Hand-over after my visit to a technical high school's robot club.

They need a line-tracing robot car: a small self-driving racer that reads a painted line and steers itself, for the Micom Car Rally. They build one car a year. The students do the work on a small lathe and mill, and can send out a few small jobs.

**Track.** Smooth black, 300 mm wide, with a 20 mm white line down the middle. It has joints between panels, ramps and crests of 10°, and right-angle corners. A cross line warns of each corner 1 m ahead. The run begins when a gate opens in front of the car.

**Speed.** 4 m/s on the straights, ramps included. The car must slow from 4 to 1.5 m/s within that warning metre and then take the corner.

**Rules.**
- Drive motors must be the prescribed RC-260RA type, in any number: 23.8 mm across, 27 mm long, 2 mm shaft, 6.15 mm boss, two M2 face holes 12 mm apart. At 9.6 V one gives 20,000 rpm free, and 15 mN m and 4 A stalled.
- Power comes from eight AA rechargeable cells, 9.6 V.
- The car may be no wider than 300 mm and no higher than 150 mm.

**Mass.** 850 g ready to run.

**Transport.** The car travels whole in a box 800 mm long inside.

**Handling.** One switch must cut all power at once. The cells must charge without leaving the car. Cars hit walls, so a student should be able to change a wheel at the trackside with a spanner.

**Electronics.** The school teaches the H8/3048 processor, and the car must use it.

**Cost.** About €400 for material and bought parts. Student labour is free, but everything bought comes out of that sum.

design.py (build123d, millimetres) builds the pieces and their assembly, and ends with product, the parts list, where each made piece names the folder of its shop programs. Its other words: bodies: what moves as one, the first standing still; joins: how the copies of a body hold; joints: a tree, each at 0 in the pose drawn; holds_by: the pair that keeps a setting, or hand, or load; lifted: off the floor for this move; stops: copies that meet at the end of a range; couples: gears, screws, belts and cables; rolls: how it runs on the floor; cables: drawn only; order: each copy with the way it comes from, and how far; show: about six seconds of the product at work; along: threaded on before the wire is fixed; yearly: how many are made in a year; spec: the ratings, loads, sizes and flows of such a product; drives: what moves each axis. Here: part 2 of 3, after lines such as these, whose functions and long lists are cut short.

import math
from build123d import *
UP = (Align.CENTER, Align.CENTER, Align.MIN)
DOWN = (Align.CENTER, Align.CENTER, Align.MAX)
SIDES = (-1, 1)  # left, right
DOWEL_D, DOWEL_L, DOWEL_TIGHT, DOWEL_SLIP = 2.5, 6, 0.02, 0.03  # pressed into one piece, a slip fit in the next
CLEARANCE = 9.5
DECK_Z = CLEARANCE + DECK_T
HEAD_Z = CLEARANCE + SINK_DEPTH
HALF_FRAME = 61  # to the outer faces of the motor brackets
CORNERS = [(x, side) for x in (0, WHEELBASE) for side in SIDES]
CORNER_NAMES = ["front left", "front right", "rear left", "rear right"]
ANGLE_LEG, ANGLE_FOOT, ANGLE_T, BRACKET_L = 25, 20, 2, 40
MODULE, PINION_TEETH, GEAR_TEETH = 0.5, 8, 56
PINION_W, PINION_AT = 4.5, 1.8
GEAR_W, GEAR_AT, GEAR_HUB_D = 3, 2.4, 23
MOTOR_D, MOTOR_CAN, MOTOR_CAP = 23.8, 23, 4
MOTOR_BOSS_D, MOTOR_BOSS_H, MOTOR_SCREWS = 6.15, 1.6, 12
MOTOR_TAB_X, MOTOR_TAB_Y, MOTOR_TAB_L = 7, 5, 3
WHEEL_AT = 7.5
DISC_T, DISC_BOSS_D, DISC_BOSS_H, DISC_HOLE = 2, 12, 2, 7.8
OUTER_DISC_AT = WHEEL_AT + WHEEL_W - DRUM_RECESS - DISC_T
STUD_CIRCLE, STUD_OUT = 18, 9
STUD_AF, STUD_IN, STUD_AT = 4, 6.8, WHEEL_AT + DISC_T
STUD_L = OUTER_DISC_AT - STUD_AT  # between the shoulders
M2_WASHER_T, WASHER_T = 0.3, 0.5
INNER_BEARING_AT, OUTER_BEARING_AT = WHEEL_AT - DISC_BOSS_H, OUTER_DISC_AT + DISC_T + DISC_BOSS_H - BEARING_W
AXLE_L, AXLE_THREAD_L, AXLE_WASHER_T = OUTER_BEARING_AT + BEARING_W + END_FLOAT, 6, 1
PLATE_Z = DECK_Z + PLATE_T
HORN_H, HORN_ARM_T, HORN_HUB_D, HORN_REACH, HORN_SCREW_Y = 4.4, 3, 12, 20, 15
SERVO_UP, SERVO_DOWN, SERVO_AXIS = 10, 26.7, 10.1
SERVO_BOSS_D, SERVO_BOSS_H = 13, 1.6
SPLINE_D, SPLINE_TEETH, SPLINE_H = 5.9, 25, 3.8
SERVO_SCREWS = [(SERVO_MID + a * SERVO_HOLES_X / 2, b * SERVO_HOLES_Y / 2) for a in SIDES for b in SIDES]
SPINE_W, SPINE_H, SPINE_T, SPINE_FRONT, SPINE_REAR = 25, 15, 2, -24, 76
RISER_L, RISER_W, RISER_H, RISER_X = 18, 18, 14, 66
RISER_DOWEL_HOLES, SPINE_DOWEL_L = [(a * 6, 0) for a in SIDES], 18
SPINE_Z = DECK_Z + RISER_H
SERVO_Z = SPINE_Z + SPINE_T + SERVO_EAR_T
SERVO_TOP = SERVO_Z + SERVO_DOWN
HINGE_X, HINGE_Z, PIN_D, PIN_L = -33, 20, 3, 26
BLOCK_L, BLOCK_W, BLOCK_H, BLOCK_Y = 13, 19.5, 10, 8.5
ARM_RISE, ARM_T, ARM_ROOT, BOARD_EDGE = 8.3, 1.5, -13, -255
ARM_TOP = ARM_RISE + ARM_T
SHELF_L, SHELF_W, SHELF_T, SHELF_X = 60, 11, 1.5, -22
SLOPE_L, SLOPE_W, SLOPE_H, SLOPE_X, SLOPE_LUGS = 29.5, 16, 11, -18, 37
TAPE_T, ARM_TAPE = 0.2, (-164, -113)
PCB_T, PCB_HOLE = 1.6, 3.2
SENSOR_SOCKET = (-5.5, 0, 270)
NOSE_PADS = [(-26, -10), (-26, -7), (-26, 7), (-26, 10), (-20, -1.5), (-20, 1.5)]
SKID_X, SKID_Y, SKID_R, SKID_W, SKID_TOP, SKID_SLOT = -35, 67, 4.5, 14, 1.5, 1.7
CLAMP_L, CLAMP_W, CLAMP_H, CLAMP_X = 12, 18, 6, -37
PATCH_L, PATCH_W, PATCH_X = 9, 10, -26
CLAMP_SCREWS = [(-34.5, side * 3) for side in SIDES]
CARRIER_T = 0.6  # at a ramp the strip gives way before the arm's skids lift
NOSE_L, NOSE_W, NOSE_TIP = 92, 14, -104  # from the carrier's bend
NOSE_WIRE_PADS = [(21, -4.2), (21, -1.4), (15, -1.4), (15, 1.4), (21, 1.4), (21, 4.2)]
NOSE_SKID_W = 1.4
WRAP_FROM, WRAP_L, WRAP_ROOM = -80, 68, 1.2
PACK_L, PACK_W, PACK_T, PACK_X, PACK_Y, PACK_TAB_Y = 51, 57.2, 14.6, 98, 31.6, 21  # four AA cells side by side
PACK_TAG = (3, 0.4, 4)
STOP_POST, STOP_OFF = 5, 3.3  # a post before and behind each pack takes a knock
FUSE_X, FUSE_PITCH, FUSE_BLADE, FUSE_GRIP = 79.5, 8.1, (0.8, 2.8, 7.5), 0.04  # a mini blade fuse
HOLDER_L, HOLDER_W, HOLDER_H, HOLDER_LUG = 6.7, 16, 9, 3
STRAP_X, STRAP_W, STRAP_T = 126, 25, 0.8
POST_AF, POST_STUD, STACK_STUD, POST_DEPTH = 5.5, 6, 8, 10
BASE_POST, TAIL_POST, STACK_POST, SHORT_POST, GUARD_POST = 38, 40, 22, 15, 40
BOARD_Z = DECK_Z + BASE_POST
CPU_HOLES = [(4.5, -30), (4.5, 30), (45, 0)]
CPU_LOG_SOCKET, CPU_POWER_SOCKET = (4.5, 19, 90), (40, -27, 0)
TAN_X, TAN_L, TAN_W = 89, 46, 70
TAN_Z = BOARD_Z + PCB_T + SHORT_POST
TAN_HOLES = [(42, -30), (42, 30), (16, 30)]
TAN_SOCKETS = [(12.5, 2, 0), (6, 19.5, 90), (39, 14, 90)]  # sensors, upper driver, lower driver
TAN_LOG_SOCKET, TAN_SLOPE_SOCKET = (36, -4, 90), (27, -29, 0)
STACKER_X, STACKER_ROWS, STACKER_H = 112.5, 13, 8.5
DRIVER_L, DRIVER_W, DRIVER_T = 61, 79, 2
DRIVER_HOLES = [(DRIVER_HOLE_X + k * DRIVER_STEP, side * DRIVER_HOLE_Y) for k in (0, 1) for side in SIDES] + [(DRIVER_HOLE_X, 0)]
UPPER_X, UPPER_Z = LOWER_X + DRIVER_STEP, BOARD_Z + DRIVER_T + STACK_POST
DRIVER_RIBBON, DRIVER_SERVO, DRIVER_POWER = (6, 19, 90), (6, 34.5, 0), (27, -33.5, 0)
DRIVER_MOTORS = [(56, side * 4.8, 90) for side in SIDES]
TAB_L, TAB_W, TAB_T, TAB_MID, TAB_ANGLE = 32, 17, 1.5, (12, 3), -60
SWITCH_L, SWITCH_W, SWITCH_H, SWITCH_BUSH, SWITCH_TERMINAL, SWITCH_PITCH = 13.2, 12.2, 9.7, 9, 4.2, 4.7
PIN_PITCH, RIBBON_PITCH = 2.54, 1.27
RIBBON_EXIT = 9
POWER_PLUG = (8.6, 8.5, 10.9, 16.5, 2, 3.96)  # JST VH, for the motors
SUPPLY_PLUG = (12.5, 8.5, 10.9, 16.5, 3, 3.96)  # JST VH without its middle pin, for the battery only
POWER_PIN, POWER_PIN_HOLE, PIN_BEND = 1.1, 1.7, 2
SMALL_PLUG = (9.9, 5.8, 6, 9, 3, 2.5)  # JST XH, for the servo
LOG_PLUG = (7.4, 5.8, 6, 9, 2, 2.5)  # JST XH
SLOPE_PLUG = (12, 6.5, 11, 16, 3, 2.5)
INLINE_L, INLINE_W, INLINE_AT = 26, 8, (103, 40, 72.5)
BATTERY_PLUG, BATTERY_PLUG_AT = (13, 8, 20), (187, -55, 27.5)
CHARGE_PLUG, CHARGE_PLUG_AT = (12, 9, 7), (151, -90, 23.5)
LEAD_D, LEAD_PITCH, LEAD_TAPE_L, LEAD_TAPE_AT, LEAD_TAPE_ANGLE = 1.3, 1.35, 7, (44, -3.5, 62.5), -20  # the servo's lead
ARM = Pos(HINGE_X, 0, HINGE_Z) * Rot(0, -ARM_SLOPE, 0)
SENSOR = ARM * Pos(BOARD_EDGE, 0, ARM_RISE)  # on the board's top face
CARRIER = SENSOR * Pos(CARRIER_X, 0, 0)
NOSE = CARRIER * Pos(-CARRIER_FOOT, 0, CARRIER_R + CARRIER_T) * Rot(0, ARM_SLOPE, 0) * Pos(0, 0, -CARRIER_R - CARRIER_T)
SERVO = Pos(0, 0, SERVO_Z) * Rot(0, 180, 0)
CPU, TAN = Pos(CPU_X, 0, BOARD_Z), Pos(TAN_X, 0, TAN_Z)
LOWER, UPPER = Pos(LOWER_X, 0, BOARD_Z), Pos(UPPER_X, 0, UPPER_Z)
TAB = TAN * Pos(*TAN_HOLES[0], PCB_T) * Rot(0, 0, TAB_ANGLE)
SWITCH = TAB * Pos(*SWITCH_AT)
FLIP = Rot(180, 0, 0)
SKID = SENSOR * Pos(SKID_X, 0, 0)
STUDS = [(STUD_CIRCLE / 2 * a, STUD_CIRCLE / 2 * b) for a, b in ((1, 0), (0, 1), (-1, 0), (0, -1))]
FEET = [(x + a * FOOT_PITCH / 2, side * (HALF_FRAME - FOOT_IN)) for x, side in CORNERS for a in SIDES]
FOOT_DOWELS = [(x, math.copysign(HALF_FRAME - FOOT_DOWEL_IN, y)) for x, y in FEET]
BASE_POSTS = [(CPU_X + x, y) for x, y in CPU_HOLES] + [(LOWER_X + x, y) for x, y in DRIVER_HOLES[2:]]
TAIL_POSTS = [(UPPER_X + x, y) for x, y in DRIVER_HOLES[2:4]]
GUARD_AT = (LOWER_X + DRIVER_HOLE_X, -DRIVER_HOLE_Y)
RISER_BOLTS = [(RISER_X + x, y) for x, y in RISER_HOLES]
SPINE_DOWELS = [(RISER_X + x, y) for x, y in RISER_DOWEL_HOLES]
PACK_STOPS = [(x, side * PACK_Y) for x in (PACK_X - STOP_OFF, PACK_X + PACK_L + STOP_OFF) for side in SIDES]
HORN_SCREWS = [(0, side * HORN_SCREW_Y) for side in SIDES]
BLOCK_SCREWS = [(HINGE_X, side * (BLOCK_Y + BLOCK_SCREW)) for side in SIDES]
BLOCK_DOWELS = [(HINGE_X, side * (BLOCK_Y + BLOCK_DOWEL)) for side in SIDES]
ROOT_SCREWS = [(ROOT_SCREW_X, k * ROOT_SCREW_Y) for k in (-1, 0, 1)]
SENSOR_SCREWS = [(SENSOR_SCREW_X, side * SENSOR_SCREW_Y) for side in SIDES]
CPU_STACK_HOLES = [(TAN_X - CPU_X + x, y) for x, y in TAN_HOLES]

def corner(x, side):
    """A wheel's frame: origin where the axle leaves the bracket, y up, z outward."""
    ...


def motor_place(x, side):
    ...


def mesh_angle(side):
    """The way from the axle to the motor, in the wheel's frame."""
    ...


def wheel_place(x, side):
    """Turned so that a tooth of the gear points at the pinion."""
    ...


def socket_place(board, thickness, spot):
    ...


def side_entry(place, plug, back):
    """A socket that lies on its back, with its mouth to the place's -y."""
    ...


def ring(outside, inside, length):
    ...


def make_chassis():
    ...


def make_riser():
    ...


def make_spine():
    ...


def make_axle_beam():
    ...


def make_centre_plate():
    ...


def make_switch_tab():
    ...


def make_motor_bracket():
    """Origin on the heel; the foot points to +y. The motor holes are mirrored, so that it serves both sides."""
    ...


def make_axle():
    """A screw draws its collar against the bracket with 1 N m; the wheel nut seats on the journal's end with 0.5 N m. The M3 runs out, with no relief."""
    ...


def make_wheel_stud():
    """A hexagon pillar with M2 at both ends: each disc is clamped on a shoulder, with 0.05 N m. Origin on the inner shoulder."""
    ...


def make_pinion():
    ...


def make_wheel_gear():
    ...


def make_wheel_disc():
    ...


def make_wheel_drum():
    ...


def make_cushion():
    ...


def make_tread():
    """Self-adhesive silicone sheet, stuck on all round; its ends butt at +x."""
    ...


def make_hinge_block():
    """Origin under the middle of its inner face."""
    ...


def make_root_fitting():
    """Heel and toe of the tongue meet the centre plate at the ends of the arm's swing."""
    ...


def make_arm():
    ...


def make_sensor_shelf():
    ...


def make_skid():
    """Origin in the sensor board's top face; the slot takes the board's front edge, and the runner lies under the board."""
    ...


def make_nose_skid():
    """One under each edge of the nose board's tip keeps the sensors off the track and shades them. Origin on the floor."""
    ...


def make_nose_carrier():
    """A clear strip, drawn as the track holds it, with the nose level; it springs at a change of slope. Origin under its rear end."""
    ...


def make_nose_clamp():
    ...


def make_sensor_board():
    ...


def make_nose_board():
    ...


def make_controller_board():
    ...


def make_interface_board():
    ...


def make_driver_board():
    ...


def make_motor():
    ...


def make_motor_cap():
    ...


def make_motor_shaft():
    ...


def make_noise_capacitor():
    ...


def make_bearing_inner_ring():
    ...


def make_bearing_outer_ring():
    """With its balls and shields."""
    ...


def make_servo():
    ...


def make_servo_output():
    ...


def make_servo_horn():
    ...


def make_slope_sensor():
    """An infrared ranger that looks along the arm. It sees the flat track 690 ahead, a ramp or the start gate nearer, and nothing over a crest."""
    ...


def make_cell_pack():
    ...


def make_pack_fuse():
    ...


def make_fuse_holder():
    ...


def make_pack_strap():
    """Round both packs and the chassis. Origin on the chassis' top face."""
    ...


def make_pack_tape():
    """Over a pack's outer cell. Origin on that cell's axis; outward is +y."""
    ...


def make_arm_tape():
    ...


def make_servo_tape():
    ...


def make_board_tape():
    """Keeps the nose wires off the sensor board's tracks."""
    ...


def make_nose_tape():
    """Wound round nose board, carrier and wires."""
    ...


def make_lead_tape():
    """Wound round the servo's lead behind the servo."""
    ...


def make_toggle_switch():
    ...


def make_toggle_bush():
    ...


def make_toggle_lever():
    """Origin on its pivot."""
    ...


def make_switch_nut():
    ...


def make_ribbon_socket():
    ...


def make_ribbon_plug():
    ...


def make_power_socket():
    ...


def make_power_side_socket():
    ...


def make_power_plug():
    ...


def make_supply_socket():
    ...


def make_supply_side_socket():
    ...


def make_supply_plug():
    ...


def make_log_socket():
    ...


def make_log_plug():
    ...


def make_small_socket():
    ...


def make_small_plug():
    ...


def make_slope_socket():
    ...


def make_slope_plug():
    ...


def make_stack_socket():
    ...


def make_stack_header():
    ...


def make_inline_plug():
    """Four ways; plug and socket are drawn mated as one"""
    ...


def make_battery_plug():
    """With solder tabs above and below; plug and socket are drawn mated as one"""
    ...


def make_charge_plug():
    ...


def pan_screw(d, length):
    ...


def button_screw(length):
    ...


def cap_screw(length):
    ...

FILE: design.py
def nut(d, flats, high, crown=0):
    with BuildPart() as part:
        Cylinder(0.58 * flats, high, align=UP)
        chamfer(part.edges().filter_by(GeomType.CIRCLE), 0.08 * flats)
        with BuildSketch():
            RegularPolygon(flats / 2, 6, major_radius=False)
        extrude(amount=high, mode=Mode.INTERSECT)
        if crown:
            with Locations((0, 0, high)):
                Cone(2.6, 2.2, crown, align=UP)
        Hole(d / 2)
    return part.part


def post(length, stud=0):
    """A hexagon standoff, tapped M3 at the top, and at the foot unless it has a stud."""
    with BuildPart() as part:
        Cylinder(0.59 * POST_AF, length, align=UP)
        chamfer(part.edges().filter_by(GeomType.CIRCLE), 0.08 * POST_AF)
        with BuildSketch():
            RegularPolygon(POST_AF / 2, 6, major_radius=False)
        extrude(amount=length, mode=Mode.INTERSECT)
        with Locations((0, 0, length)):
            Hole(1.5, POST_DEPTH)
        if stud:
            Cylinder(1.5, stud, align=DOWN)
        else:
            Hole(1.5, POST_DEPTH)
    return part.part


def pin(d, length):
    with BuildPart() as part:
        Cylinder(d / 2, length, align=UP)
        chamfer(part.edges().filter_by(GeomType.CIRCLE), 0.2)
    return part.part


# Places of the plugs; those under another board are side-entry, and pull out at the edge

RIBBON_SOCKETS = [socket_place(SENSOR, 0, SENSOR_SOCKET), *[socket_place(TAN, PCB_T, s) for s in TAN_SOCKETS], *[socket_place(b, DRIVER_T, DRIVER_RIBBON) for b in (UPPER, LOWER)]]
POWER_SOCKETS = [*[socket_place(UPPER, DRIVER_T, s) for s in DRIVER_MOTORS], *[side_entry(socket_place(LOWER, DRIVER_T, s), POWER_PLUG, -PIN_BEND) for s in DRIVER_MOTORS]]
SUPPLY_SOCKETS = [socket_place(UPPER, DRIVER_T, DRIVER_POWER),
                  *[side_entry(p, SUPPLY_PLUG, -PIN_BEND) for p in (socket_place(LOWER, DRIVER_T, DRIVER_POWER), socket_place(CPU, PCB_T, CPU_POWER_SOCKET))]]
LOG_SOCKETS = [socket_place(CPU, PCB_T, CPU_LOG_SOCKET), socket_place(TAN, PCB_T, TAN_LOG_SOCKET)]
SMALL_SOCKETS = [socket_place(b, DRIVER_T, DRIVER_SERVO) for b in (LOWER, UPPER)]
SLOPE_SOCKET = side_entry(socket_place(TAN, PCB_T, TAN_SLOPE_SOCKET), SLOPE_PLUG, SLOPE_PLUG[2] / 2)
LEAD_TAPE = Pos(*LEAD_TAPE_AT) * Rot(0, 0, LEAD_TAPE_ANGLE)
LEVER_PIVOT, LEVER_TILT = SWITCH * Pos(0, 0, SWITCH_BUSH - 2.1), 9
SHELF = ARM * Pos(0, 0, ARM_TOP + SHORT_POST)

if __name__ == "__main__":
    corners, motors, wheels = ([place(*c) for c in CORNERS] for place in (corner, motor_place, wheel_place))
    studs = [w * Pos(x, y) for w in wheels for x, y in STUDS]
    bearings = [c * Pos(0, 0, z) for c in corners for z in (INNER_BEARING_AT, OUTER_BEARING_AT)]
    bracket, axle, pinion, nose_skid = make_motor_bracket(), make_axle(), make_pinion(), make_nose_skid()
    gear, disc, drum, cushion, tread, stud = make_wheel_gear(), make_wheel_disc(), make_wheel_drum(), make_cushion(), make_tread(), make_wheel_stud()
    motor, cap, shaft, capacitor = make_motor(), make_motor_cap(), make_motor_shaft(), make_noise_capacitor()
    inner_ring, outer_ring, block, skid, driver = make_bearing_inner_ring(), make_bearing_outer_ring(), make_hinge_block(), make_skid(), make_driver_board()
    pack, pack_tape = make_cell_pack(), make_pack_tape()
    ribbon_socket, ribbon_plug, power_socket, power_plug = make_ribbon_socket(), make_ribbon_plug(), make_power_socket(), make_power_plug()
    power_side_socket, supply_side_socket, supply_plug = make_power_side_socket(), make_supply_side_socket(), make_supply_plug()
    small_socket, log_socket, log_plug = make_small_socket(), make_log_socket(), make_log_plug()
    m2_nut, m3_nut, lock_nut, washer, dowel = nut(2, 4, 1.6), nut(3, 5.5, 2.4), nut(3, 5.5, 2.4, 1.6), ring(7, 3.2, WASHER_T), pin(DOWEL_D, DOWEL_L)
    axle_washer, m2_washer, spine_dowel, axle_screw = ring(7, 3.2, AXLE_WASHER_T), ring(5, 2.2, M2_WASHER_T), pin(DOWEL_D, SPINE_DOWEL_L), cap_screw(6)
    m2x4, m2x8, m3x6, m3x8, m3x10 = pan_screw(2, 4), pan_screw(2, 8), pan_screw(3, 6), pan_screw(3, 8), pan_screw(3, 10)
    button6, button8, button20, button22 = button_screw(6), button_screw(8), button_screw(20), button_screw(22)
    front_post, base_post, tail_post = post(BASE_POST), post(BASE_POST), post(TAIL_POST)
    stack_post, short_post, stop_post = post(STACK_POST, STACK_STUD), post(SHORT_POST, POST_STUD), post(STOP_POST)
    assembly = Compound(children=[
        Pos(0, 0, CLEARANCE) * make_chassis(),  # Chassis-1
        Pos(RISER_X, 0, DECK_Z) * make_riser(),  # Riser-1
        Pos(0, 0, SPINE_Z) * make_spine(),  # Spine-1
        *[Pos(x, y, SPINE_Z + SPINE_T - SPINE_DOWEL_L) * spine_dowel for x, y in SPINE_DOWELS],  # Spine dowel
        *[Pos(x, y, HEAD_Z) * FLIP * button22 for x, y in RISER_BOLTS],  # Spine bolt
        *[Pos(x, y, SPINE_Z + SPINE_T) * lock_nut for x, y in RISER_BOLTS],  # Spine nut
        SERVO * make_servo(),  # Servo-1
        SERVO * make_servo_output(),  # Servo output-1
        *[Pos(x, y, SERVO_Z) * washer for x, y in SERVO_SCREWS],  # Servo washer
        *[Pos(x, y, SERVO_Z + WASHER_T) * m3x10 for x, y in SERVO_SCREWS],  # Servo screw
        *[Pos(x, y, SPINE_Z) * FLIP * lock_nut for x, y in SERVO_SCREWS],  # Servo nut
        Pos(0, 0, SERVO_TOP) * make_servo_tape(),  # Servo tape-1
        LEAD_TAPE * make_lead_tape(),  # Lead tape-1
        Pos(0, 0, CLEARANCE) * make_axle_beam(),  # Axle beam-1
        Pos(0, 0, DECK_Z) * make_centre_plate(),  # Centre plate-1
        Pos(0, 0, PLATE_Z) * make_servo_horn(),  # Servo horn-1
        *[Pos(x, y, HEAD_Z) * FLIP * button8 for x, y in HORN_SCREWS],  # Horn screw
        Pos(0, 0, PLATE_Z) * FLIP * m3x6,  # Spline screw-1
        *[Pos(x, side * HALF_FRAME, DECK_Z) * Rot(0, 0, 90 + 90 * side) * bracket for x, side in CORNERS],  # Motor bracket
        *[Pos(x, y, DECK_Z + (ANGLE_T - DOWEL_L) / 2) * dowel for x, y in FOOT_DOWELS],  # Bracket dowel
        *[Pos(x, y, HEAD_Z) * FLIP * button8 for x, y in FEET],  # Bracket screw
        *[Pos(x, y, DECK_Z + ANGLE_T) * lock_nut for x, y in FEET],  # Bracket nut
        *[m * motor for m in motors],  # Motor
        *[m * cap for m in motors],  # Motor cap
        *[m * shaft for m in motors],  # Motor shaft
        *[m * Pos(0, MOTOR_TAB_Y, -MOTOR_CAN - MOTOR_CAP - MOTOR_TAB_L / 2) * capacitor for m in motors],  # Noise capacitor
        *[m * Pos(a * MOTOR_SCREWS / 2, 0, ANGLE_T) * m2x4 for m in motors for a in SIDES],  # Motor screw
        *[m * Pos(0, 0, ANGLE_T + PINION_AT) * Rot(0, 0, mesh_angle(side) + 180 / PINION_TEETH) * pinion for m, (_, side) in zip(motors, CORNERS)],  # Pinion
        *[c * axle for c in corners],  # Axle
        *[c * Pos(0, 0, z) * axle_washer for c in corners for z in (-ANGLE_T - AXLE_WASHER_T, AXLE_L)],  # Axle washer
        *[c * Pos(0, 0, -ANGLE_T - AXLE_WASHER_T) * FLIP * axle_screw for c in corners],  # Axle screw
        *[c * Pos(0, 0, AXLE_L + AXLE_WASHER_T) * lock_nut for c in corners],  # Wheel nut
        *[b * inner_ring for b in bearings],  # Bearing inner ring
        *[b * outer_ring for b in bearings],  # Bearing outer ring
        *[w * Pos(0, 0, GEAR_AT) * gear for w in wheels],  # Wheel gear
        *[w * at * disc for w in wheels for at in (Pos(0, 0, WHEEL_AT + DISC_T) * FLIP, Pos(0, 0, OUTER_DISC_AT))],  # Wheel disc
        *[w * Pos(0, 0, WHEEL_AT) * drum for w in wheels],  # Wheel drum
        *[w * Pos(0, 0, WHEEL_AT) * cushion for w in wheels],  # Cushion
        *[w * Pos(0, 0, WHEEL_AT) * Rot(0, 0, 180) * tread for w in wheels],  # Tread
        *[s * Pos(0, 0, STUD_AT) * stud for s in studs],  # Wheel stud
        *[s * Pos(0, 0, OUTER_DISC_AT + DISC_T) * m2_washer for s in studs],  # Stud washer
        *[s * Pos(0, 0, OUTER_DISC_AT + DISC_T + M2_WASHER_T) * m2_nut for s in studs],  # Stud nut
        *[Pos(HINGE_X, side * BLOCK_Y, PLATE_Z) * Rot(0, 0, 90 - 90 * side) * block for side in SIDES],  # Hinge block
        *[Pos(x, y, DECK_Z) * dowel for x, y in BLOCK_DOWELS],  # Block dowel
        *[Pos(x, y, HEAD_Z) * FLIP * button20 for x, y in BLOCK_SCREWS],  # Block screw
        *[Pos(x, y, PLATE_Z + BLOCK_H) * lock_nut for x, y in BLOCK_SCREWS],  # Block nut
        ARM * make_root_fitting(),  # Root fitting-1
        ARM * Pos(0, PIN_L / 2, 0) * Rot(90, 0, 0) * pin(PIN_D, PIN_L),  # Hinge pin-1
        ARM * Pos(0, 0, ARM_RISE) * make_arm(),  # Arm-1
        ARM * Pos(*ROOT_SCREWS[1], ARM_TOP) * m3x6,  # Arm screw-1
        *[ARM * Pos(x, y, ARM_TOP) * short_post for x, y in ROOT_SCREWS[::2]],  # Shelf post
        SHELF * make_sensor_shelf(),  # Sensor shelf-1
        *[SHELF * Pos(x, y, SHELF_T) * m3x6 for x, y in ROOT_SCREWS[::2]],  # Shelf screw
        SHELF * Pos(SLOPE_X, 0, SHELF_T) * make_slope_sensor(),  # Slope sensor-1
        ARM * Pos(0, 0, ARM_TOP) * make_arm_tape(),  # Arm tape-1
        SENSOR * Pos(0, 0, -PCB_T) * make_sensor_board(),  # Sensor board-1
        *[SENSOR * Pos(x, y, ARM_T) * m3x6 for x, y in SENSOR_SCREWS],  # Sensor screw
        *[SENSOR * Pos(x, y, -PCB_T) * FLIP * m3_nut for x, y in SENSOR_SCREWS],  # Sensor nut
        *[SKID * Pos(0, side * SKID_Y, 0) * skid for side in SIDES],  # Skid
        SENSOR * Pos(PATCH_X, 0, 0) * make_board_tape(),  # Board tape-1
        CARRIER * make_nose_carrier(),  # Nose carrier-1
        SENSOR * Pos(CLAMP_X, 0, CARRIER_T) * make_nose_clamp(),  # Nose clamp-1
        *[SENSOR * Pos(x, y, -PCB_T) * FLIP * m2x8 for x, y in CLAMP_SCREWS],  # Clamp screw
        NOSE * Pos(NOSE_TIP, 0, -PCB_T) * make_nose_board(),  # Nose board-1
        *[NOSE * Pos(NOSE_TIP, side * (NOSE_W - NOSE_SKID_W) / 2, -NOSE.position.Z) * nose_skid for side in SIDES],  # Nose skid
        NOSE * make_nose_tape(),  # Nose tape-1
        *[Pos(PACK_X, side * PACK_Y, DECK_Z + PACK_T / 2) * pack for side in SIDES],  # Cell pack
        *[Pos(PACK_X + 13, side * (PACK_Y + (PACK_W - PACK_T) / 2), DECK_Z + PACK_T / 2) * Rot(0, 0, 90 - 90 * side) * pack_tape for side in SIDES],  # Pack tape
        Pos(FUSE_X, 0, DECK_Z) * make_fuse_holder(),  # Fuse holder-1
        Pos(FUSE_X, 0, DECK_Z + HOLDER_H) * make_pack_fuse(),  # Pack fuse-1
        Pos(STRAP_X, 0, DECK_Z) * make_pack_strap(),  # Pack strap-1
        *[Pos(x, y, DECK_Z) * stop_post for x, y in PACK_STOPS],  # Pack stop
        *[Pos(x, y, HEAD_Z) * FLIP * button6 for x, y in PACK_STOPS],  # Stop screw
        *[Pos(x, y, DECK_Z) * front_post for x, y in BASE_POSTS[:2]],  # Front post
        *[Pos(x, y, DECK_Z) * base_post for x, y in BASE_POSTS[2:]],  # Base post
        *[Pos(x, y, DECK_Z) * tail_post for x, y in TAIL_POSTS],  # Tail post
        *[Pos(x, y, HEAD_Z) * FLIP * button8 for x, y in BASE_POSTS + TAIL_POSTS],  # Post screw
        *[Pos(x, y, BOARD_Z + DRIVER_T) * stack_post for x, y in BASE_POSTS[3:5] + TAIL_POSTS],  # Stack post
        Pos(*GUARD_AT, BOARD_Z + DRIVER_T) * post(STACK_POST, POST_STUD),  # Guard foot-1
        Pos(*GUARD_AT, UPPER_Z) * post(GUARD_POST, POST_STUD),  # Guard post-1
        Pos(*GUARD_AT, UPPER_Z + GUARD_POST) * m3x6,  # Guard screw-1
        Pos(*GUARD_AT, BOARD_Z) * FLIP * m3_nut,  # Guard nut-1
        CPU * make_controller_board(),  # Controller board-1
        *[CPU * Pos(x, y, PCB_T) * m3x8 for x, y in CPU_HOLES],  # Controller screw
        *[CPU * Pos(x, y, PCB_T) * short_post for x, y in CPU_STACK_HOLES],  # Interface post
        *[CPU * Pos(x, y, 0) * FLIP * m3_nut for x, y in CPU_STACK_HOLES],  # Interface nut
        TAN * make_interface_board(),  # Interface board-1
        *[TAN * Pos(x, y, PCB_T) * m3x6 for x, y in TAN_HOLES[1:]],  # Interface screw
        *[b * driver for b in (LOWER, UPPER)],  # Driver board
        *[p * m3x8 for p in [LOWER * Pos(*DRIVER_HOLES[4], DRIVER_T)] + [UPPER * Pos(x, y, DRIVER_T) for x, y in DRIVER_HOLES[:4]]],  # Driver screw
        TAB * make_switch_tab(),  # Switch tab-1
        TAB * Pos(0, 0, TAB_T) * m3x8,  # Tab screw-1
        SWITCH * make_toggle_switch(),  # Toggle switch-1
        SWITCH * make_toggle_bush(),  # Toggle bush-1
        LEVER_PIVOT * Rot(0, LEVER_TILT, 0) * make_toggle_lever(),  # Toggle lever-1
        SWITCH * Pos(0, 0, TAB_T) * make_switch_nut(),  # Switch nut-1
        Pos(STACKER_X, 0, BOARD_Z + PCB_T) * make_stack_socket(),  # Stack socket-1
        Pos(STACKER_X, 0, TAN_Z) * make_stack_header(),  # Stack header-1
        *[p * ribbon_socket for p in RIBBON_SOCKETS],  # Ribbon socket
        *[p * ribbon_plug for p in RIBBON_SOCKETS],  # Ribbon plug
        *[p * power_socket for p in POWER_SOCKETS[:2]],  # Power socket
        *[p * power_side_socket for p in POWER_SOCKETS[2:]],  # Power side socket
        *[p * power_plug for p in POWER_SOCKETS],  # Power plug
        SUPPLY_SOCKETS[0] * make_supply_socket(),  # Supply socket-1
        *[p * supply_side_socket for p in SUPPLY_SOCKETS[1:]],  # Supply side socket
        *[p * supply_plug for p in SUPPLY_SOCKETS],  # Supply plug
        *[p * log_socket for p in LOG_SOCKETS],  # Log socket
        *[p * log_plug for p in LOG_SOCKETS],  # Log plug
        *[p * small_socket for p in SMALL_SOCKETS],  # Small socket
        SMALL_SOCKETS[0] * make_small_plug(),  # Small plug-1
        SLOPE_SOCKET * make_slope_socket(),  # Slope socket-1
        SLOPE_SOCKET * make_slope_plug(),  # Slope plug-1
        Pos(*INLINE_AT) * make_inline_plug(),  # Inline plug-1
        Pos(*BATTERY_PLUG_AT) * make_battery_plug(),  # Battery plug-1
        Pos(*CHARGE_PLUG_AT) * make_charge_plug(),  # Charge plug-1
    ])


# Wiring

RAINBOW = ["#7a4522", "#d0281e", "#f07a1a", "#f2d832", "#3a9a48", "#2a56b8", "#6a48a0", "#9a9a9e", "#f2f2f0", "#18181a"]
RED, YELLOW, GREEN, WHITE, BLACK = (RAINBOW[k] for k in (1, 3, 4, 8, 9))
SIGNAL_D, MOTOR_WIRE_D, BATTERY_WIRE_D = 0.9, 1.6, 2.2  # 28, 22 and 18 AWG
X, Y, Z = Vector(1, 0, 0), Vector(0, 1, 0), Vector(0, 0, 1)


def at(place, x=0, y=0, z=0):
    return (place * Pos(x, y, z)).position


def way(place, x, y, z):
    return at(place, x, y, z) - at(place)


def listed(vector):
    return [round(v, 3) for v in vector]


def headings(points):
    steps = [(b - a).normalized() for a, b in zip(points, points[1:])]
    return [(a + b).normalized() for a, b in zip(steps[:1] + steps, steps + steps[-1:])]


def wire(d, colour, *stops):
    """Each stop is body and point, with the direction where it is fixed."""
    points = [Vector(s[1]) for s in stops]
    ways = [Vector(s[2]).normalized() if len(s) > 2 and s[2] is not None else h for s, h in zip(stops, headings(points))]
    return {"d": d, "finish": f"{colour} plastic", "through": [[s[0], listed(p), listed(w)] for s, p, w in zip(stops, points, ways)]}


def flat(d, pitch, colours, *stops):
    """Wires side by side, the first on the left. A stop's fourth entry is a twist in degrees, or the way across."""
    points, across = [Vector(s[1]) for s in stops], []
    ways = [s[2] if len(s) > 2 else None for s in stops]
    for s, given, heading in zip(stops, ways, headings(points)):
        turn, heading = s[3] if len(s) > 3 else 0, Vector(given) if given is not None else heading
        across.append(turn.normalized() if isinstance(turn, Vector) else Z.cross(heading).normalized().rotate(Axis((0, 0, 0), heading), turn))
    shifts = [pitch * ((len(colours) - 1) / 2 - k) for k in range(len(colours))]
    return [wire(d, colour, *[(s[0], p + a * shift, w) for s, p, a, w in zip(stops, points, across, ways)]) for colour, shift in zip(colours, shifts)]


def fixed(*points):
    return [("frame", p) for p in points]


def ribbon_end(k, heading, across):
    return ("arm" if k == 0 else "frame", at(RIBBON_SOCKETS[k], z=RIBBON_EXIT), heading, across)


def contact(place, plug, k, heading):
    """The stop in a plug's k-th wire hole."""
    return "frame", at(place, plug[5] * (k - (plug[4] - 1) / 2), 0, plug[3] - 2), heading


def mouth(place, plug, k):
    """The two stops that lead a wire straight into a plug."""
    body, point, inward = contact(place, plug, k, way(place, 0, 0, -1))
    return (body, point - inward * 4, inward), (body, point, inward)


def motor_tab(k, fore_aft):
    """The front wires rise from their tabs, so that they swing over the spine's walls."""
    x, side = CORNERS[k]
    tab = at(motor_place(x, side), -side * fore_aft * MOTOR_TAB_X, MOTOR_TAB_Y, -MOTOR_CAN - MOTOR_CAP - MOTOR_TAB_L)
    return ("front axle", tab, 3 * Z - Y * side) if x == 0 else ("frame", tab, Y * -side)


def inline(end, y, z):
    return "frame", Vector(INLINE_AT) + Vector(end * INLINE_L / 2, y * INLINE_W / 5, z * INLINE_W / 5), X


def battery_tab(pole, end, heading):
    return "frame", Vector(BATTERY_PLUG_AT) + Vector(pole * BATTERY_PLUG[0] / 4, 0, BATTERY_PLUG[2] / 2 + end * (BATTERY_PLUG[2] / 2 + 2)), heading


def switch_tab(row, pole, heading):
    return "frame", at(SWITCH, row * SWITCH_PITCH, pole * SWITCH_PITCH / 2, -SWITCH_H - SWITCH_TERMINAL), heading


def pack_tab(side, tab, heading):
    return "frame", (PACK_X - PACK_TAG[0] + 1, side * PACK_Y + tab * PACK_TAB_Y, DECK_Z + PACK_T / 2), heading


def fuse_link(side):
    """A half circle from a pack's inner tag to the fuse holder's lug."""
    tag, lug = Vector(pack_tab(side, -side, Z)[1]), Vector(FUSE_X + (HOLDER_L + BATTERY_WIRE_D) / 2, side * FUSE_PITCH / 2, DECK_Z + PACK_T / 2)
    arch = Edge.make_tangent_arc(tag, Z, lug)
    return wire(BATTERY_WIRE_D, BLACK, *[("frame", arch @ (k / 6), arch % (k / 6)) for k in range(7)])


def charge_pin(side):
    return "frame", Vector(CHARGE_PLUG_AT) + Vector(CHARGE_PLUG[0] / 2 - 2, side * CHARGE_PLUG[1] / 4, 0), X


ALONG_ARM, LYING = way(ARM, 1, 0, 0), ARM_TOP + RIBBON_PITCH / 2 + 0.05
ON_SERVO, FOLD_X = SERVO_TOP + RIBBON_PITCH / 2 + 0.05, TAN_X + TAN_SOCKETS[0][0]
sensor_ribbon = flat(
    RIBBON_PITCH, RIBBON_PITCH, RAINBOW, ribbon_end(0, ALONG_ARM, Y), ("arm", at(SENSOR, -1, 0, RIBBON_EXIT), ALONG_ARM),
    *[("arm", at(ARM, *p)) for p in ((-238, 1, 13), (-218, 0.6, 11.5), (-186, 1, 12.1))],
    *[("arm", at(ARM, x, 0, LYING), ALONG_ARM) for x in (ARM_TAPE[0] - 1, ARM_TAPE[1] + 1)],
    *[("arm", at(ARM, *p)) for p in ((-95, 3.5, 12.5), (-66, 5.3, 11.7), (-42, 9, 13), (-22, 9.5, 14.1))],
    ("front axle", (-39, 4, 42)), ("front axle", (-31, -6, 58)), ("frame", (-19, -4, 65)),
    ("frame", (-5, 0, ON_SERVO), X), ("frame", (29, 0, ON_SERVO), X), ("frame", (47, 3.5, 60.5)),
    *[("frame", p, None, 45 * k) for k, p in enumerate(((58, 2, 61.5), (66, 0.5, 62), (74, -1.5, 62.5), (81.5, -4, 62), (89, -7.5, 61)))],
    ("frame", (98, -16, 60.5), None, 180), ("frame", (FOLD_X, -28, 60.5), -Y, -X), ("frame", (FOLD_X, -35, 60.5), -Y, -X), ("frame", (FOLD_X, -43, 68.5), Z, -X),
    ("frame", (FOLD_X, -33, 78), None, -X), ("frame", (FOLD_X, -18, 79.5), None, -X), ("frame", (FOLD_X, -3, TAN_Z + PCB_T + RIBBON_EXIT), Y, -X), ribbon_end(1, Y, -X))
upper_ribbon = flat(
    RIBBON_PITCH, RIBBON_PITCH, RAINBOW, ribbon_end(2, -X, -Y), ("frame", (91, 19.5, TAN_Z + PCB_T + RIBBON_EXIT), -X, -Y), ("frame", (85, 19.5, 83.5), Z, -Y),
    ("frame", (96, 20, 91.5), None, -Y), ("frame", (116, 22, 95.5), None, -Y), ("frame", (135, 20, 94.5), None, -Y), ("frame", (152, 19, 89.5), None, -Y),
    ("frame", (169, 19, UPPER_Z + DRIVER_T + RIBBON_EXIT), X, -Y), ribbon_end(4, X, -Y))
lower_ribbon = flat(
    RIBBON_PITCH, RIBBON_PITCH, RAINBOW, ribbon_end(3, X, Y), ("frame", (133, 14, TAN_Z + PCB_T + RIBBON_EXIT), X, Y), ("frame", (150, 17.5, 76.5), None, Y),
    ("frame", (159.5, 19, 68.5), -Z, Y), ("frame", (152, 19, BOARD_Z + DRIVER_T + RIBBON_EXIT), -X, Y), ribbon_end(5, -X, Y))
nose_lanes = [(k - 2.5) * (SIGNAL_D + 0.1) for k in range(len(NOSE_PADS))]
nose_wires = [  # 5 V, left emitter, left output, right output, right emitter, ground
    wire(SIGNAL_D, colour, ("arm", at(NOSE, NOSE_TIP + x, y), X + 2 * Z), *[("arm", at(NOSE, along, lane, CARRIER_T + WRAP_ROOM / 2), X) for along in (WRAP_FROM + 1, WRAP_FROM + WRAP_L)],
         ("arm", at(SENSOR, CLAMP_X - 8, lane + 3, 7.5)), ("arm", at(SENSOR, CLAMP_X + 2, (lane + 3 + pad[1]) / 2, loop)), ("arm", at(SENSOR, *pad, 4), -Z), ("arm", at(SENSOR, *pad), -Z))
    for colour, (x, y), lane, pad, loop in zip(RAINBOW[1:], NOSE_WIRE_PADS, nose_lanes, NOSE_PADS, (12, 12, 14, 14, 9.5, 9.5))]
slope_lead = wire(
    1.6, WHITE, ("arm", at(SHELF, SLOPE_X + SLOPE_W / 2, -11, SHELF_T + 2), ALONG_ARM), ("front axle", (-29, -18, 47)), ("front axle", (-14, -19, 46)),
    *fixed((6, -14, 45), (30, -12.5, 44.5), (48, -12, 45.5), (62, -12.5, 51.5), (77, -17, 60.5), (90, -32, 62.5), (97, -45, 62.5), (108, -51, 67.5)),
    ("frame", at(SLOPE_SOCKET, z=SLOPE_PLUG[3] + 3), Y), contact(SLOPE_SOCKET, SLOPE_PLUG, 1, Y))
servo_lead = flat(
    LEAD_D, LEAD_PITCH, (BLACK, RED, WHITE), ("frame", (-SERVO_AXIS, 0, SERVO_TOP - 6), -X, Y),
    *[("frame", p, None, Y) for p in ((-16, 5.5, 53.5), (-12, 10, 60), (0, 11, 61), (17, 9, 61), (30, 3, 61.5))],
    *[("frame", at(LEAD_TAPE, end * LEAD_TAPE_L / 2), way(LEAD_TAPE, 1, 0, 0), way(LEAD_TAPE, 0, 1, 0)) for end in SIDES],
    *[("frame", p, None, Y) for p in ((53.5, -7, 56), (53.5, -6, 44), (60, -4, 37), (76, 1, 37))],
    *[("frame", p, None, Y - X) for p in ((100, 20, 39), (123, 41, 45))], ("frame", (133, 46, 59), None, Y), ("frame", (140, 41, 70), (1, -0.7, 0.2), X + 1.4 * Y))
for k, core in zip((2, 1, 0), servo_lead):  # the cores part and enter the plug: ground, 6 V, pulse
    body, point, heading = contact(SMALL_SOCKETS[0], SMALL_PLUG, k, -Z)
    core["through"] += [[body, listed(point + Z * rise), listed(heading)] for rise in (2, 0)]
log_lead = [
    wire(LEAD_D, colour, contact(LOG_SOCKETS[0], LOG_PLUG, k, Z), *fixed((81, 17 + 2 * k, 69.5), (86, 9 + 1.5 * k, 80.5), (101, 6 + 1.5 * k, 83.5), (118, -3 + 2 * k, 85.5)), contact(LOG_SOCKETS[1], LOG_PLUG, k, -Z))
    for k, colour in enumerate((WHITE, GREEN))]

front_wires = [
    wire(MOTOR_WIRE_D, YELLOW, motor_tab(0, -1), ("front axle", (-16, -25, 47)), *fixed((-6, -15, 60), (4, -8, 66.5), (19, -5, 70), (47, 9, 65.5), (60, 27, 69.5), (76, 36.5, 73.5)), inline(-1, -1, 1)),
    wire(MOTOR_WIRE_D, RED, motor_tab(0, 1), ("front axle", (-2, -25, 47)), *fixed((2, -20, 63), (12, -15, 73), (45, 3.5, 65), (61, 24, 67), (77, 36, 70.5)), inline(-1, -1, -1)),
    wire(MOTOR_WIRE_D, YELLOW, motor_tab(1, 1), ("front axle", (-2, 25, 47)), *fixed((3, 17, 65), (17, 7, 75), (42, 15, 67), (59, 31, 68.5), (76, 40, 73.5)), inline(-1, 1, 1)),
    wire(MOTOR_WIRE_D, RED, motor_tab(1, -1), ("front axle", (-16, 25, 47)), *fixed((-3, 17, 62), (18, 10, 72), (44, 16, 64), (60, 31, 66), (77, 40, 70.5)), inline(-1, 1, -1)),
    wire(MOTOR_WIRE_D, YELLOW, inline(1, -1, 1), *fixed((141, 36, 80.5), (174, 36, 91.5), (196, 31, 99.5), (213, 16, 104.5), (223, -2, 102.5)), contact(POWER_SOCKETS[0], POWER_PLUG, 0, -Z)),
    wire(MOTOR_WIRE_D, RED, inline(1, -1, -1), *fixed((141, 35, 77.5), (174, 34, 88.5), (196, 30, 96.5), (212, 17, 102), (222, 2, 100.5)), contact(POWER_SOCKETS[0], POWER_PLUG, 1, -Z)),
    wire(MOTOR_WIRE_D, YELLOW, inline(1, 1, 1), *fixed((141, 40, 80.5), (176, 41, 90.5), (198, 37, 98.5), (214, 25, 105.5), (223, 12, 103.5)), contact(POWER_SOCKETS[1], POWER_PLUG, 1, -Z)),
    wire(MOTOR_WIRE_D, RED, inline(1, 1, -1), *fixed((141, 40, 77.5), (176, 40, 88), (198, 36.5, 96), (214, 24, 103), (222.5, 8, 100.5)), contact(POWER_SOCKETS[1], POWER_PLUG, 0, -Z))]
rear_wires = [
    wire(MOTOR_WIRE_D, YELLOW, motor_tab(2, -1), *fixed((155, -22, 37.5), (143, -25, 39.5), (132, -38, 44.5), (133, -52, 47), (149, -59, 51.5), (169, -62, 52.5), (190, -63, 56), (212, -56, 59.5), (238, -47, 65.5), (260, -24, 71.5), (263, -5, 70), (245, -2, 62)),
         *mouth(POWER_SOCKETS[2], POWER_PLUG, 1)),
    wire(MOTOR_WIRE_D, RED, motor_tab(2, 1), *fixed((166, -19, 37.5), (143, -22, 36.5), (130, -38, 42.5), (132, -53, 44.5), (149, -59, 49), (169, -61, 50.3), (190, -61, 53.5), (204, -54, 58), (217, -44, 61.5), (235, -40, 65.5), (256, -22, 69.5), (251, -9, 64.5)),
         *mouth(POWER_SOCKETS[2], POWER_PLUG, 0)),
    wire(MOTOR_WIRE_D, YELLOW, motor_tab(3, -1), *fixed((166, 16, 37.5), (190, -2, 39.5), (212, -22, 43.5), (232, -26, 49), (240, -12, 53), (233, 0, 54.5)), *mouth(POWER_SOCKETS[3], POWER_PLUG, 0)),
    wire(MOTOR_WIRE_D, RED, motor_tab(3, 1), *fixed((180, 18, 37.5), (196, 2, 39.5), (214, -17, 43.5), (233, -20, 46.5), (243, -8, 50.5), (236, 4.5, 54.5)), *mouth(POWER_SOCKETS[3], POWER_PLUG, 1))]
battery_wires = [
    *[fuse_link(side) for side in SIDES],
    wire(BATTERY_WIRE_D, RED, pack_tab(-1, -1, Y + Z), *fixed((94, -38, 28), (101, -23, 31.5), (125, -16, 31.5), (152, -14, 30.5), (170, -14, 25), (187, -22, 22.5), (190, -41, 21.5)), battery_tab(1, -1, (0, -1, 0.8))),
    wire(BATTERY_WIRE_D, BLACK, pack_tab(1, 1, Z - Y), *fixed((94, 38, 28), (101, 23, 31.5), (125, 14, 31.5), (152, 11, 30.5), (171, 4, 24.5), (178, -11, 19.5), (179, -28, 19), (181, -43, 20)), battery_tab(-1, -1, (0.2, -1, 0.4))),
    wire(BATTERY_WIRE_D, RED, pack_tab(-1, -1, -Y), *fixed((96, -66, 18.5), (101, -81, 17.5), (113, -90, 18.5), (130, -92, 21.5)), ("frame", (144, -92.25, 23.5), X), charge_pin(-1)),
    wire(BATTERY_WIRE_D, BLACK, pack_tab(1, 1, -X - Y), *fixed((89, 38, 15.5), (89, 0, 14.5), (89, -36, 15.5), (92, -60, 16), (98, -78, 19.5), (111, -86, 21.5), (130, -87.5, 22.5)), ("frame", (144, -87.75, 23.5), X), charge_pin(1))]
supply_wires = [
    wire(BATTERY_WIRE_D, RED, battery_tab(1, 1, Z), *fixed((187, -52, 60), (176, -48, 65), (164, -46, 64), (154, -44, 56)), switch_tab(0, 1, (-1, 0, 0.1))),
    wire(BATTERY_WIRE_D, RED, switch_tab(1, -1, (0.3, -1, 0)), *fixed((148.5, -61.5, 55.5), (158.5, -62.5, 56.5)), *mouth(SUPPLY_SOCKETS[1], SUPPLY_PLUG, 0)),
    wire(BATTERY_WIRE_D, BLACK, battery_tab(-1, 1, (0.3, -1, 0.1)), *fixed((187, -69.5, 51), (180, -75, 55.5), (172, -70, 58.5)), *mouth(SUPPLY_SOCKETS[1], SUPPLY_PLUG, 2)),
    wire(BATTERY_WIRE_D, RED, contact(SUPPLY_SOCKETS[0], SUPPLY_PLUG, 0, Z), *fixed((190, -26, 101), (184, -2, 104.5), (163, 12, 102.5), (143, 10, 96.5), (133, -3, 90.5), (136, -17, 82.5), (147, -26, 74.5), (152, -36, 63.5)), switch_tab(1, 1, (-0.3, -1, -0.6))),
    wire(BATTERY_WIRE_D, YELLOW, contact(SUPPLY_SOCKETS[0], SUPPLY_PLUG, 2, Z), *fixed((196, -27, 103), (183, -4, 107), (163, 9, 105), (145, 8, 98.5), (135.5, -3, 92.5), (138.5, -16, 84.5), (149, -23, 76.5), (165, -26, 70.5), (177, -38, 67), (182.5, -51, 58.5)), battery_tab(-1, 1, -Z)),
    wire(BATTERY_WIRE_D, RED, switch_tab(0, 1, None), switch_tab(0, -1, None)),  # joins the two poles
    wire(BATTERY_WIRE_D, RED, switch_tab(1, -1, (-1, -0.6, 0)), *fixed((131, -57, 55), (118, -58, 56)), *mouth(SUPPLY_SOCKETS[2], SUPPLY_PLUG, 0)),
    wire(BATTERY_WIRE_D, BLACK, battery_tab(-1, 1, (-1, 0, -0.1)), *fixed((165, -52, 48), (146.5, -53.5, 51.5), (128.5, -59, 52)), *mouth(SUPPLY_SOCKETS[2], SUPPLY_PLUG, 2))]


# Product

def made(name, material, finish):
    return {"folder": name.lower().replace(" ", "_"), "material": material, "finish": finish}


def bought(name, material, finish, grams, *threads):
    return {"bought": name, "material": material, "finish": finish, "grams": grams, **({"threads": list(threads)} if threads else {})}


def thread(male, d, pitch, start, end):
    return {"male": male, "d": d, "pitch": pitch, "from": list(start), "to": list(end)}


def bought_post(length, stud=0, material="nylon"):
    name = f"{material} board post M3 x {length}, " + (f"stud {stud}" if stud else "tapped at both ends" if length > POST_DEPTH else "tapped through")
    foot = [thread(stud > 0, 3, 0.5, (0, 0, 0), (0, 0, -stud if stud else POST_DEPTH))] if length > POST_DEPTH else []
    finish, per_mm = {"aluminium": ("aluminium", 0.06), "nylon": ("#d8d4c4 plastic", 0.028)}[material]
    return bought(name, material, finish, round(per_mm * length, 1), *foot, thread(False, 3, 0.5, (0, 0, length), (0, 0, max(length - POST_DEPTH, 0))))


def copies(name, *numbers):
    return [f"{name}-{n}" for n in numbers]


def run(name, count, group=1):
    """The group-th run of count copies."""
    return copies(name, *range(count * (group - 1) + 1, count * group + 1))


def put(names, heading=None, travel=20, **more):
    return {"put": [names] if isinstance(names, str) else names, **({"from": listed(heading), "travel": travel} if heading is not None else {}), **more}


def group(name, *steps):
    return {"group": name, "steps": list(steps)}


def plugged(kind, n, heading):
    return put([f"{kind} socket-{n}", f"{kind} plug-{n}"], heading)


def drive_steps(n):
    """Bracket, axle, motor and wheel of one corner."""
    out, one = Y * CORNERS[n - 1][1], lambda name: f"{name}-{n}"
    rings = [[f"Bearing outer ring-{k}", f"Bearing inner ring-{k}"] for k in (2 * n - 1, 2 * n)]
    return [
        group(one("bracket"), put(one("Motor bracket")), put(run("Bracket dowel", 2, n), -Z, 8),
              put(one("Axle"), out), put(f"Axle washer-{2 * n - 1}", -out, 8), put(one("Axle screw"), -out, 8)),
        put("@" + one("bracket"), Z, 30), put(run("Bracket screw", 2, n), -Z), put(run("Bracket nut", 2, n), Z, 8),
        group(one("motor"), put([one("Motor"), one("Motor cap"), one("Motor shaft")]), put(one("Pinion"), out, 8), put(one("Noise capacitor"), -out, 5)),
        put("@" + one("motor"), -out, 12), put(run("Motor screw", 2, n), out, 8),
        group(one("wheel"), put(f"Wheel disc-{2 * n - 1}"), put(rings[0], -out, 8), put(one("Wheel gear"), -out, 8), put(run("Wheel stud", 4, n), out, 12),
              put(one("Wheel drum"), out, 60), put(f"Wheel disc-{2 * n}", out, 15), put(rings[1], out, 10),
              put(run("Stud washer", 4, n), out, 12), put(run("Stud nut", 4, n), out, 12), put(one("Cushion"), in_place="wound"), put(one("Tread"), in_place="wound")),
        put("@" + one("wheel"), out, 65), put(f"Axle washer-{2 * n}", out, 10), put(one("Wheel nut"), out, 10)]


def carried(n):
    """What stands still on one corner."""
    return [f"{name}-{n}" for name in ("Motor bracket", "Motor", "Motor cap", "Noise capacitor", "Axle", "Axle screw", "Wheel nut")] + [
        c for name in ("Bracket dowel", "Bracket screw", "Bracket nut", "Motor screw", "Axle washer", "Bearing inner ring") for c in run(name, 2, n)]


OFF_ARM = way(ARM, 0, 0, 1)
NUMBERED = list(enumerate(CORNER_NAMES, 1))
MOTOR_NAME = "brushed DC motor RC-260RA type, 9.6 V, 20000 rpm, 15 mN m and 4 A at stall, knurled shaft"
SERVO_NAME = "digital hobby servo standard 55 g, metal gears, two ball bearings, 6 V 2 A, 1 N m, 0.12 s for 60 deg"  # it swings 120 degrees in all
SWITCH_NAME = "miniature toggle switch M6, DPDT, 10 A 30 V DC a pole"
BEARING_NAME = "ball bearing MR95ZZ 5 x 9 x 3"
PLUGS = {  # name, finish, grams of each half
    "Ribbon": ("IDC box header 2 x 5, 2.54 pitch, with keyed ribbon plug, 1 A", "black plastic", 0.9),
    "Power": ("keyed wire-to-board connector, 2 ways, 3.96 pitch, 10 A", "#b8641a plastic", 0.5),
    "Supply": ("keyed wire-to-board connector, 3 ways with 2 pins, 3.96 pitch, 10 A", "#b8641a plastic", 0.7),
    "Small": ("keyed wire-to-board connector, 3 ways, 2.5 pitch, 3 A", "#3060b0 plastic", 0.3),
    "Log": ("keyed wire-to-board connector, 2 ways, 2.5 pitch, 3 A", "#3060b0 plastic", 0.2),
    "Slope": ("keyed side-entry connector, 3 ways, 2.5 pitch, 3 A", "#e4e0d4 plastic", 0.5)}
# Plain nuts, and screws in metal, are set with a thread locker that suits plastics; it has no join of its own
STANDARD = {
    "ISO7380 M3x6": ["Stop screw"], "ISO7380 M3x8": ["Horn screw", "Bracket screw", "Post screw"], "ISO7380 M3x20": ["Block screw"], "ISO7380 M3x22": ["Spine bolt"], "ISO4762 M3x6": ["Axle screw"],
    "ISO7045 M2x4": ["Motor screw"], "ISO7045 M2x8": ["Clamp screw"], "ISO7045 M3x8": ["Tab screw", "Controller screw", "Driver screw"], "ISO7045 M3x10": ["Servo screw"],
    "ISO7045 M3x6": ["Spline screw", "Arm screw", "Shelf screw", "Sensor screw", "Guard screw", "Interface screw"],
    "ISO10511 M3": ["Spine nut", "Servo nut", "Bracket nut", "Wheel nut", "Block nut"],
    "ISO4032 M3": ["Sensor nut", "Guard nut", "Interface nut"], "ISO4032 M2": ["Stud nut"],
    "ISO7089 M3": ["Servo washer"], "ISO7089 M2": ["Stud washer"],
    f"ISO2338 {PIN_D}x{PIN_L}": ["Hinge pin"], f"ISO2338 {DOWEL_D}x{DOWEL_L}": ["Block dowel", "Bracket dowel"], f"ISO2338 {DOWEL_D}x{SPINE_DOWEL_L}": ["Spine dowel"]}

product = {
    "name": "Four-wheel-drive line racer for the Micom Car Rally",
    "yearly": 1,
    "pieces": {
        **{name: made(name, material, finish) for name, material, finish in [
            ("Chassis", "PC", "clear"), ("Riser", "PC", "clear"), ("Axle beam", "PC", "clear"), ("Nose carrier", "PC", "clear"),
            ("Hinge block", "PC", "#b9b4b4 plastic"), ("Centre plate", "phenolic laminate", "#a07c40 plastic"),
            ("Arm", "phenolic laminate", "#221c19 plastic"),
            ("Spine", "aluminium 6063-T6", "aluminium"), ("Motor bracket", "aluminium 6063-T6", "aluminium"), ("Root fitting", "aluminium 6061-T6", "aluminium"),
            ("Sensor shelf", "aluminium 5052-H32", "aluminium"), ("Switch tab", "aluminium 5052-H32", "aluminium"),
            ("Axle", "aluminium 7075-T6", "aluminium"), ("Pinion", "brass C360", "brass"), ("Wheel disc", "ABS", "#7c7a78 plastic"),
            ("Wheel drum", "ABS", "#6c6c70 plastic"), ("Cushion", "foam", "black foam"), ("Tread", "silicone", "#0c0c10 gloss plastic"),
            ("Skid", "PA12", "#c4c8c4 plastic"), ("Nose skid", "PA12", "#c4c8c4 plastic"), ("Nose clamp", "acetal (POM)", "white plastic"),
            ("Sensor board", "FR4", "black plastic"), ("Nose board", "FR4", "#96682c plastic"), ("Interface board", "FR4", "#c08a2c plastic"),
            ("Controller board", "FR4", "#1c7a42 plastic"), ("Driver board", "FR4", "#1c7a42 plastic")]},
        "Wheel gear": {**made("Wheel gear", "acetal (POM)", "black plastic"),
                       "threads": [thread(False, 2, 0.4, (x, y, 0), (x, y, WHEEL_AT - GEAR_AT)) for x, y in STUDS]},
        "Wheel stud": {**made("Wheel stud", "aluminium 7075-T6", "aluminium"),
                       "threads": [thread(True, 2, 0.4, (0, 0, a), (0, 0, b)) for a, b in ((-1, -STUD_IN), (STUD_L + 1, STUD_L + STUD_OUT))]},
        **{name: {"bought": size} for size, names in STANDARD.items() for name in names},
        "Motor": bought(MOTOR_NAME, "steel", "zinc steel", 24, *[thread(False, 2, 0.4, (a * MOTOR_SCREWS / 2, 0, 0), (a * MOTOR_SCREWS / 2, 0, -3)) for a in SIDES]),
        "Motor cap": bought(MOTOR_NAME, "PA6", "#d8d2b4 plastic", 3),
        "Motor shaft": bought(MOTOR_NAME, "steel", "steel", 1),
        "Noise capacitor": bought("ceramic capacitor 100 nF 50 V", "ceramic", "#4c9ad0 plastic", 0.2),
        "Bearing inner ring": bought(BEARING_NAME, "bearing steel", "steel", 0.2),
        "Bearing outer ring": bought(BEARING_NAME, "bearing steel", "steel", 0.4),
        "Axle washer": bought("thick washer 3.2 x 7 x 1", "steel", "zinc steel", 0.24),
        "Servo": bought(SERVO_NAME, "PA6-GF30", "black plastic", 53),
        "Servo output": bought(SERVO_NAME, "brass", "brass", 2, thread(False, 3, 0.5, (0, 0, SERVO_UP + SERVO_BOSS_H + SPLINE_H), (0, 0, SERVO_UP + SERVO_BOSS_H + SPLINE_H - 6))),
        "Servo horn": bought("aluminium servo horn, 25 teeth, two arms, tapped M3", "aluminium", "#e84a14 paint", 3, *[thread(False, 3, 0.5, (x, y, 0), (x, y, HORN_ARM_T)) for x, y in HORN_SCREWS]),
        "Slope sensor": bought("infrared distance sensor GP2Y0A21 class, 100 to 800 mm, 5 V 30 mA, analogue output, with three-core lead", "ABS", "#1e1c1c plastic", 5),
        "Cell pack": bought("NiMH battery pack 4.8 V 2000 mAh, four AA cells in shrink sleeve, solder tags", "NiMH cells", "#9aa6c0 plastic", 108),
        "Pack fuse": bought("mini blade fuse 15 A 32 V", "PA6", "#3878d0 plastic", 0.6),
        "Fuse holder": bought("holder for a mini blade fuse, 20 A, solder lugs", "PA6", "black plastic", 1.2),
        "Pack strap": bought("hook-and-loop strap 25 wide", "fabric", "black fabric", 3),
        "Pack tape": bought("cloth adhesive tape 22 wide", "fabric", "#c4a464 plastic", 0.2),
        "Arm tape": bought("cloth adhesive tape 50 wide", "fabric", "#dcbc84 plastic", 0.6),
        "Servo tape": bought("vinyl adhesive tape 32 wide", "PVC", "#2c66b8 plastic", 0.3),
        "Board tape": bought("vinyl adhesive tape 10 wide", "PVC", "#2c80dc plastic", 0.03),
        "Lead tape": bought("vinyl adhesive tape 7 wide, wound", "PVC", "#2c66b8 plastic", 0.06),
        "Nose tape": bought("vinyl adhesive tape 19 wide, wound", "PVC", "#2c80dc plastic", 0.8),
        "Front post": bought_post(BASE_POST, 0, "aluminium"), "Base post": bought_post(BASE_POST), "Tail post": bought_post(TAIL_POST), "Stack post": bought_post(STACK_POST, STACK_STUD),
        "Guard foot": bought_post(STACK_POST, POST_STUD, "aluminium"), "Guard post": bought_post(GUARD_POST, POST_STUD, "aluminium"),
        "Shelf post": bought_post(SHORT_POST, POST_STUD, "aluminium"), "Interface post": bought_post(SHORT_POST, POST_STUD, "aluminium"), "Pack stop": bought_post(STOP_POST),
        "Toggle switch": bought(SWITCH_NAME, "thermoset plastic", "#1c50a8 plastic", 2.3),
        "Toggle bush": bought(SWITCH_NAME, "brass", "nickel plated", 1.7, thread(True, 6, 0.75, (0, 0, 0.5), (0, 0, SWITCH_BUSH))),
        "Toggle lever": bought(SWITCH_NAME, "brass", "chrome", 0.6),
        "Switch nut": bought("panel nut M6 x 0.75, 8 across flats", "brass", "nickel plated", 0.4, thread(False, 6, 0.75, (0, 0, 0), (0, 0, 2))),
        **{f"{kind} {half}": bought(name, "PA6", finish, grams) for half in ("socket", "plug") for kind, (name, finish, grams) in PLUGS.items()},
        **{f"{kind} side socket": bought(PLUGS[kind][0] + ", side entry", "PA6", *PLUGS[kind][1:]) for kind in ("Power", "Supply")},
        "Stack socket": bought("pin socket 2 x 13, 2.54 pitch", "PBT-GF30", "black plastic", 1.8),
        "Stack header": bought("stacking pin header 2 x 13, 2.54 pitch, surface mount", "PBT-GF30", "black plastic", 1.6),
        "Inline plug": bought("keyed in-line connector pair, 4 ways, 5 A", "PA6", "#b4b8bc plastic", 2),
        "Battery plug": bought("T plug and socket, 2 ways, 30 A", "PA6", "#3a2c28 plastic", 3.5),
        "Charge plug": bought("keyed charging socket XT30 class, 2 ways, 15 A", "PA6", "black plastic", 1.2)},
    "bodies": {
        "frame": ["Chassis-1"],
        "front axle": ["Axle beam-1", "Centre plate-1", "Servo horn-1", "Servo output-1", "Spline screw-1", *carried(1), *carried(2),
                       *[c for name in ("Horn screw", "Hinge block", "Block dowel", "Block screw", "Block nut") for c in run(name, 2)]],
        "arm": [*[f"{name}-1" for name in ("Root fitting", "Hinge pin", "Arm", "Arm screw", "Sensor shelf", "Slope sensor", "Arm tape", "Sensor board", "Nose carrier",
                                           "Nose clamp", "Nose board", "Nose tape", "Board tape", "Ribbon socket", "Ribbon plug")],
                *[c for name in ("Shelf post", "Shelf screw", "Sensor screw", "Sensor nut", "Skid", "Nose skid", "Clamp screw") for c in run(name, 2)]],
        **{f"{where} wheel": [*[f"{name}-{n}" for name in ("Wheel drum", "Wheel gear", "Cushion", "Tread")], *run("Wheel disc", 2, n), *run("Bearing outer ring", 2, n),
                              *run("Wheel stud", 4, n), *run("Stud washer", 4, n), *run("Stud nut", 4, n)] for n, where in NUMBERED},
        **{f"{where} rotor": [f"Motor shaft-{n}", f"Pinion-{n}"] for n, where in NUMBERED},
        "switch lever": ["Toggle lever-1"]},
    "joins": [
        # The tread sticks by its own silicone adhesive; the discs are solvent-cemented into the drum
        *[[f"{a}-{n}", f"{b}-{n}", how] for n, _ in NUMBERED for a, b, how in (
            ("Pinion", "Motor shaft", "press"), ("Noise capacitor", "Motor cap", "solder"), ("Cushion", "Wheel drum", "glue"), ("Tread", "Cushion", "glue"))],
        *[[disc, f"Wheel drum-{n}", "glue"] for n, _ in NUMBERED for disc in run("Wheel disc", 2, n)],
        *[[dowel, f"Motor bracket-{n}", "press"] for n, _ in NUMBERED for dowel in run("Bracket dowel", 2, n)],
        *[[f"Bearing outer ring-{n}", f"Wheel disc-{n}", "press"] for n in range(1, 9)],
        # The strap closes by hook and loop and holds the packs by friction
        *[[f"{a}-{n}", b, how] for n in (1, 2) for a, b, how in (
            ("Block dowel", "Centre plate-1", "press"), ("Spine dowel", "Spine-1", "press"), ("Skid", "Sensor board-1", "glue"), ("Nose skid", "Nose board-1", "glue"),
            ("Pack tape", f"Cell pack-{n}", "glue"), ("Cell pack", "Pack strap-1", "tie"))],
        # Slope sensor, nose board, fuse holder and the battery plug's lower half sit on double-sided tape
        ["Pack strap-1", "Chassis-1", "tie"], ["Hinge pin-1", "Root fitting-1", "press"], ["Slope sensor-1", "Sensor shelf-1", "glue"], ["Arm tape-1", "Arm-1", "glue"],
        ["Servo tape-1", "Servo-1", "glue"], ["Board tape-1", "Sensor board-1", "glue"],
        ["Nose board-1", "Nose carrier-1", "glue"], ["Nose tape-1", "Nose board-1", "glue"], ["Battery plug-1", "Motor bracket-3", "glue"],
        ["Fuse holder-1", "Chassis-1", "glue"],
        ["Pack fuse-1", "Fuse holder-1", "press"],  # the holder's spring contacts grip the blades, and the fuse pulls out by hand
        ["Stack socket-1", "Controller board-1", "solder"], ["Stack header-1", "Interface board-1", "solder"], ["Slope socket-1", "Interface board-1", "solder"],
        *[[f"{kind} socket-{n}", board, "solder"] for kind, boards in (
            ("Ribbon", ["Sensor board-1", *["Interface board-1"] * 3, "Driver board-2", "Driver board-1"]), ("Power", ["Driver board-2"] * 2),
            ("Power side", ["Driver board-1"] * 2), ("Supply", ["Driver board-2"]), ("Supply side", ["Driver board-1", "Controller board-1"]),
            ("Log", ["Controller board-1", "Interface board-1"]), ("Small", run("Driver board", 2))) for n, board in enumerate(boards, 1)]],
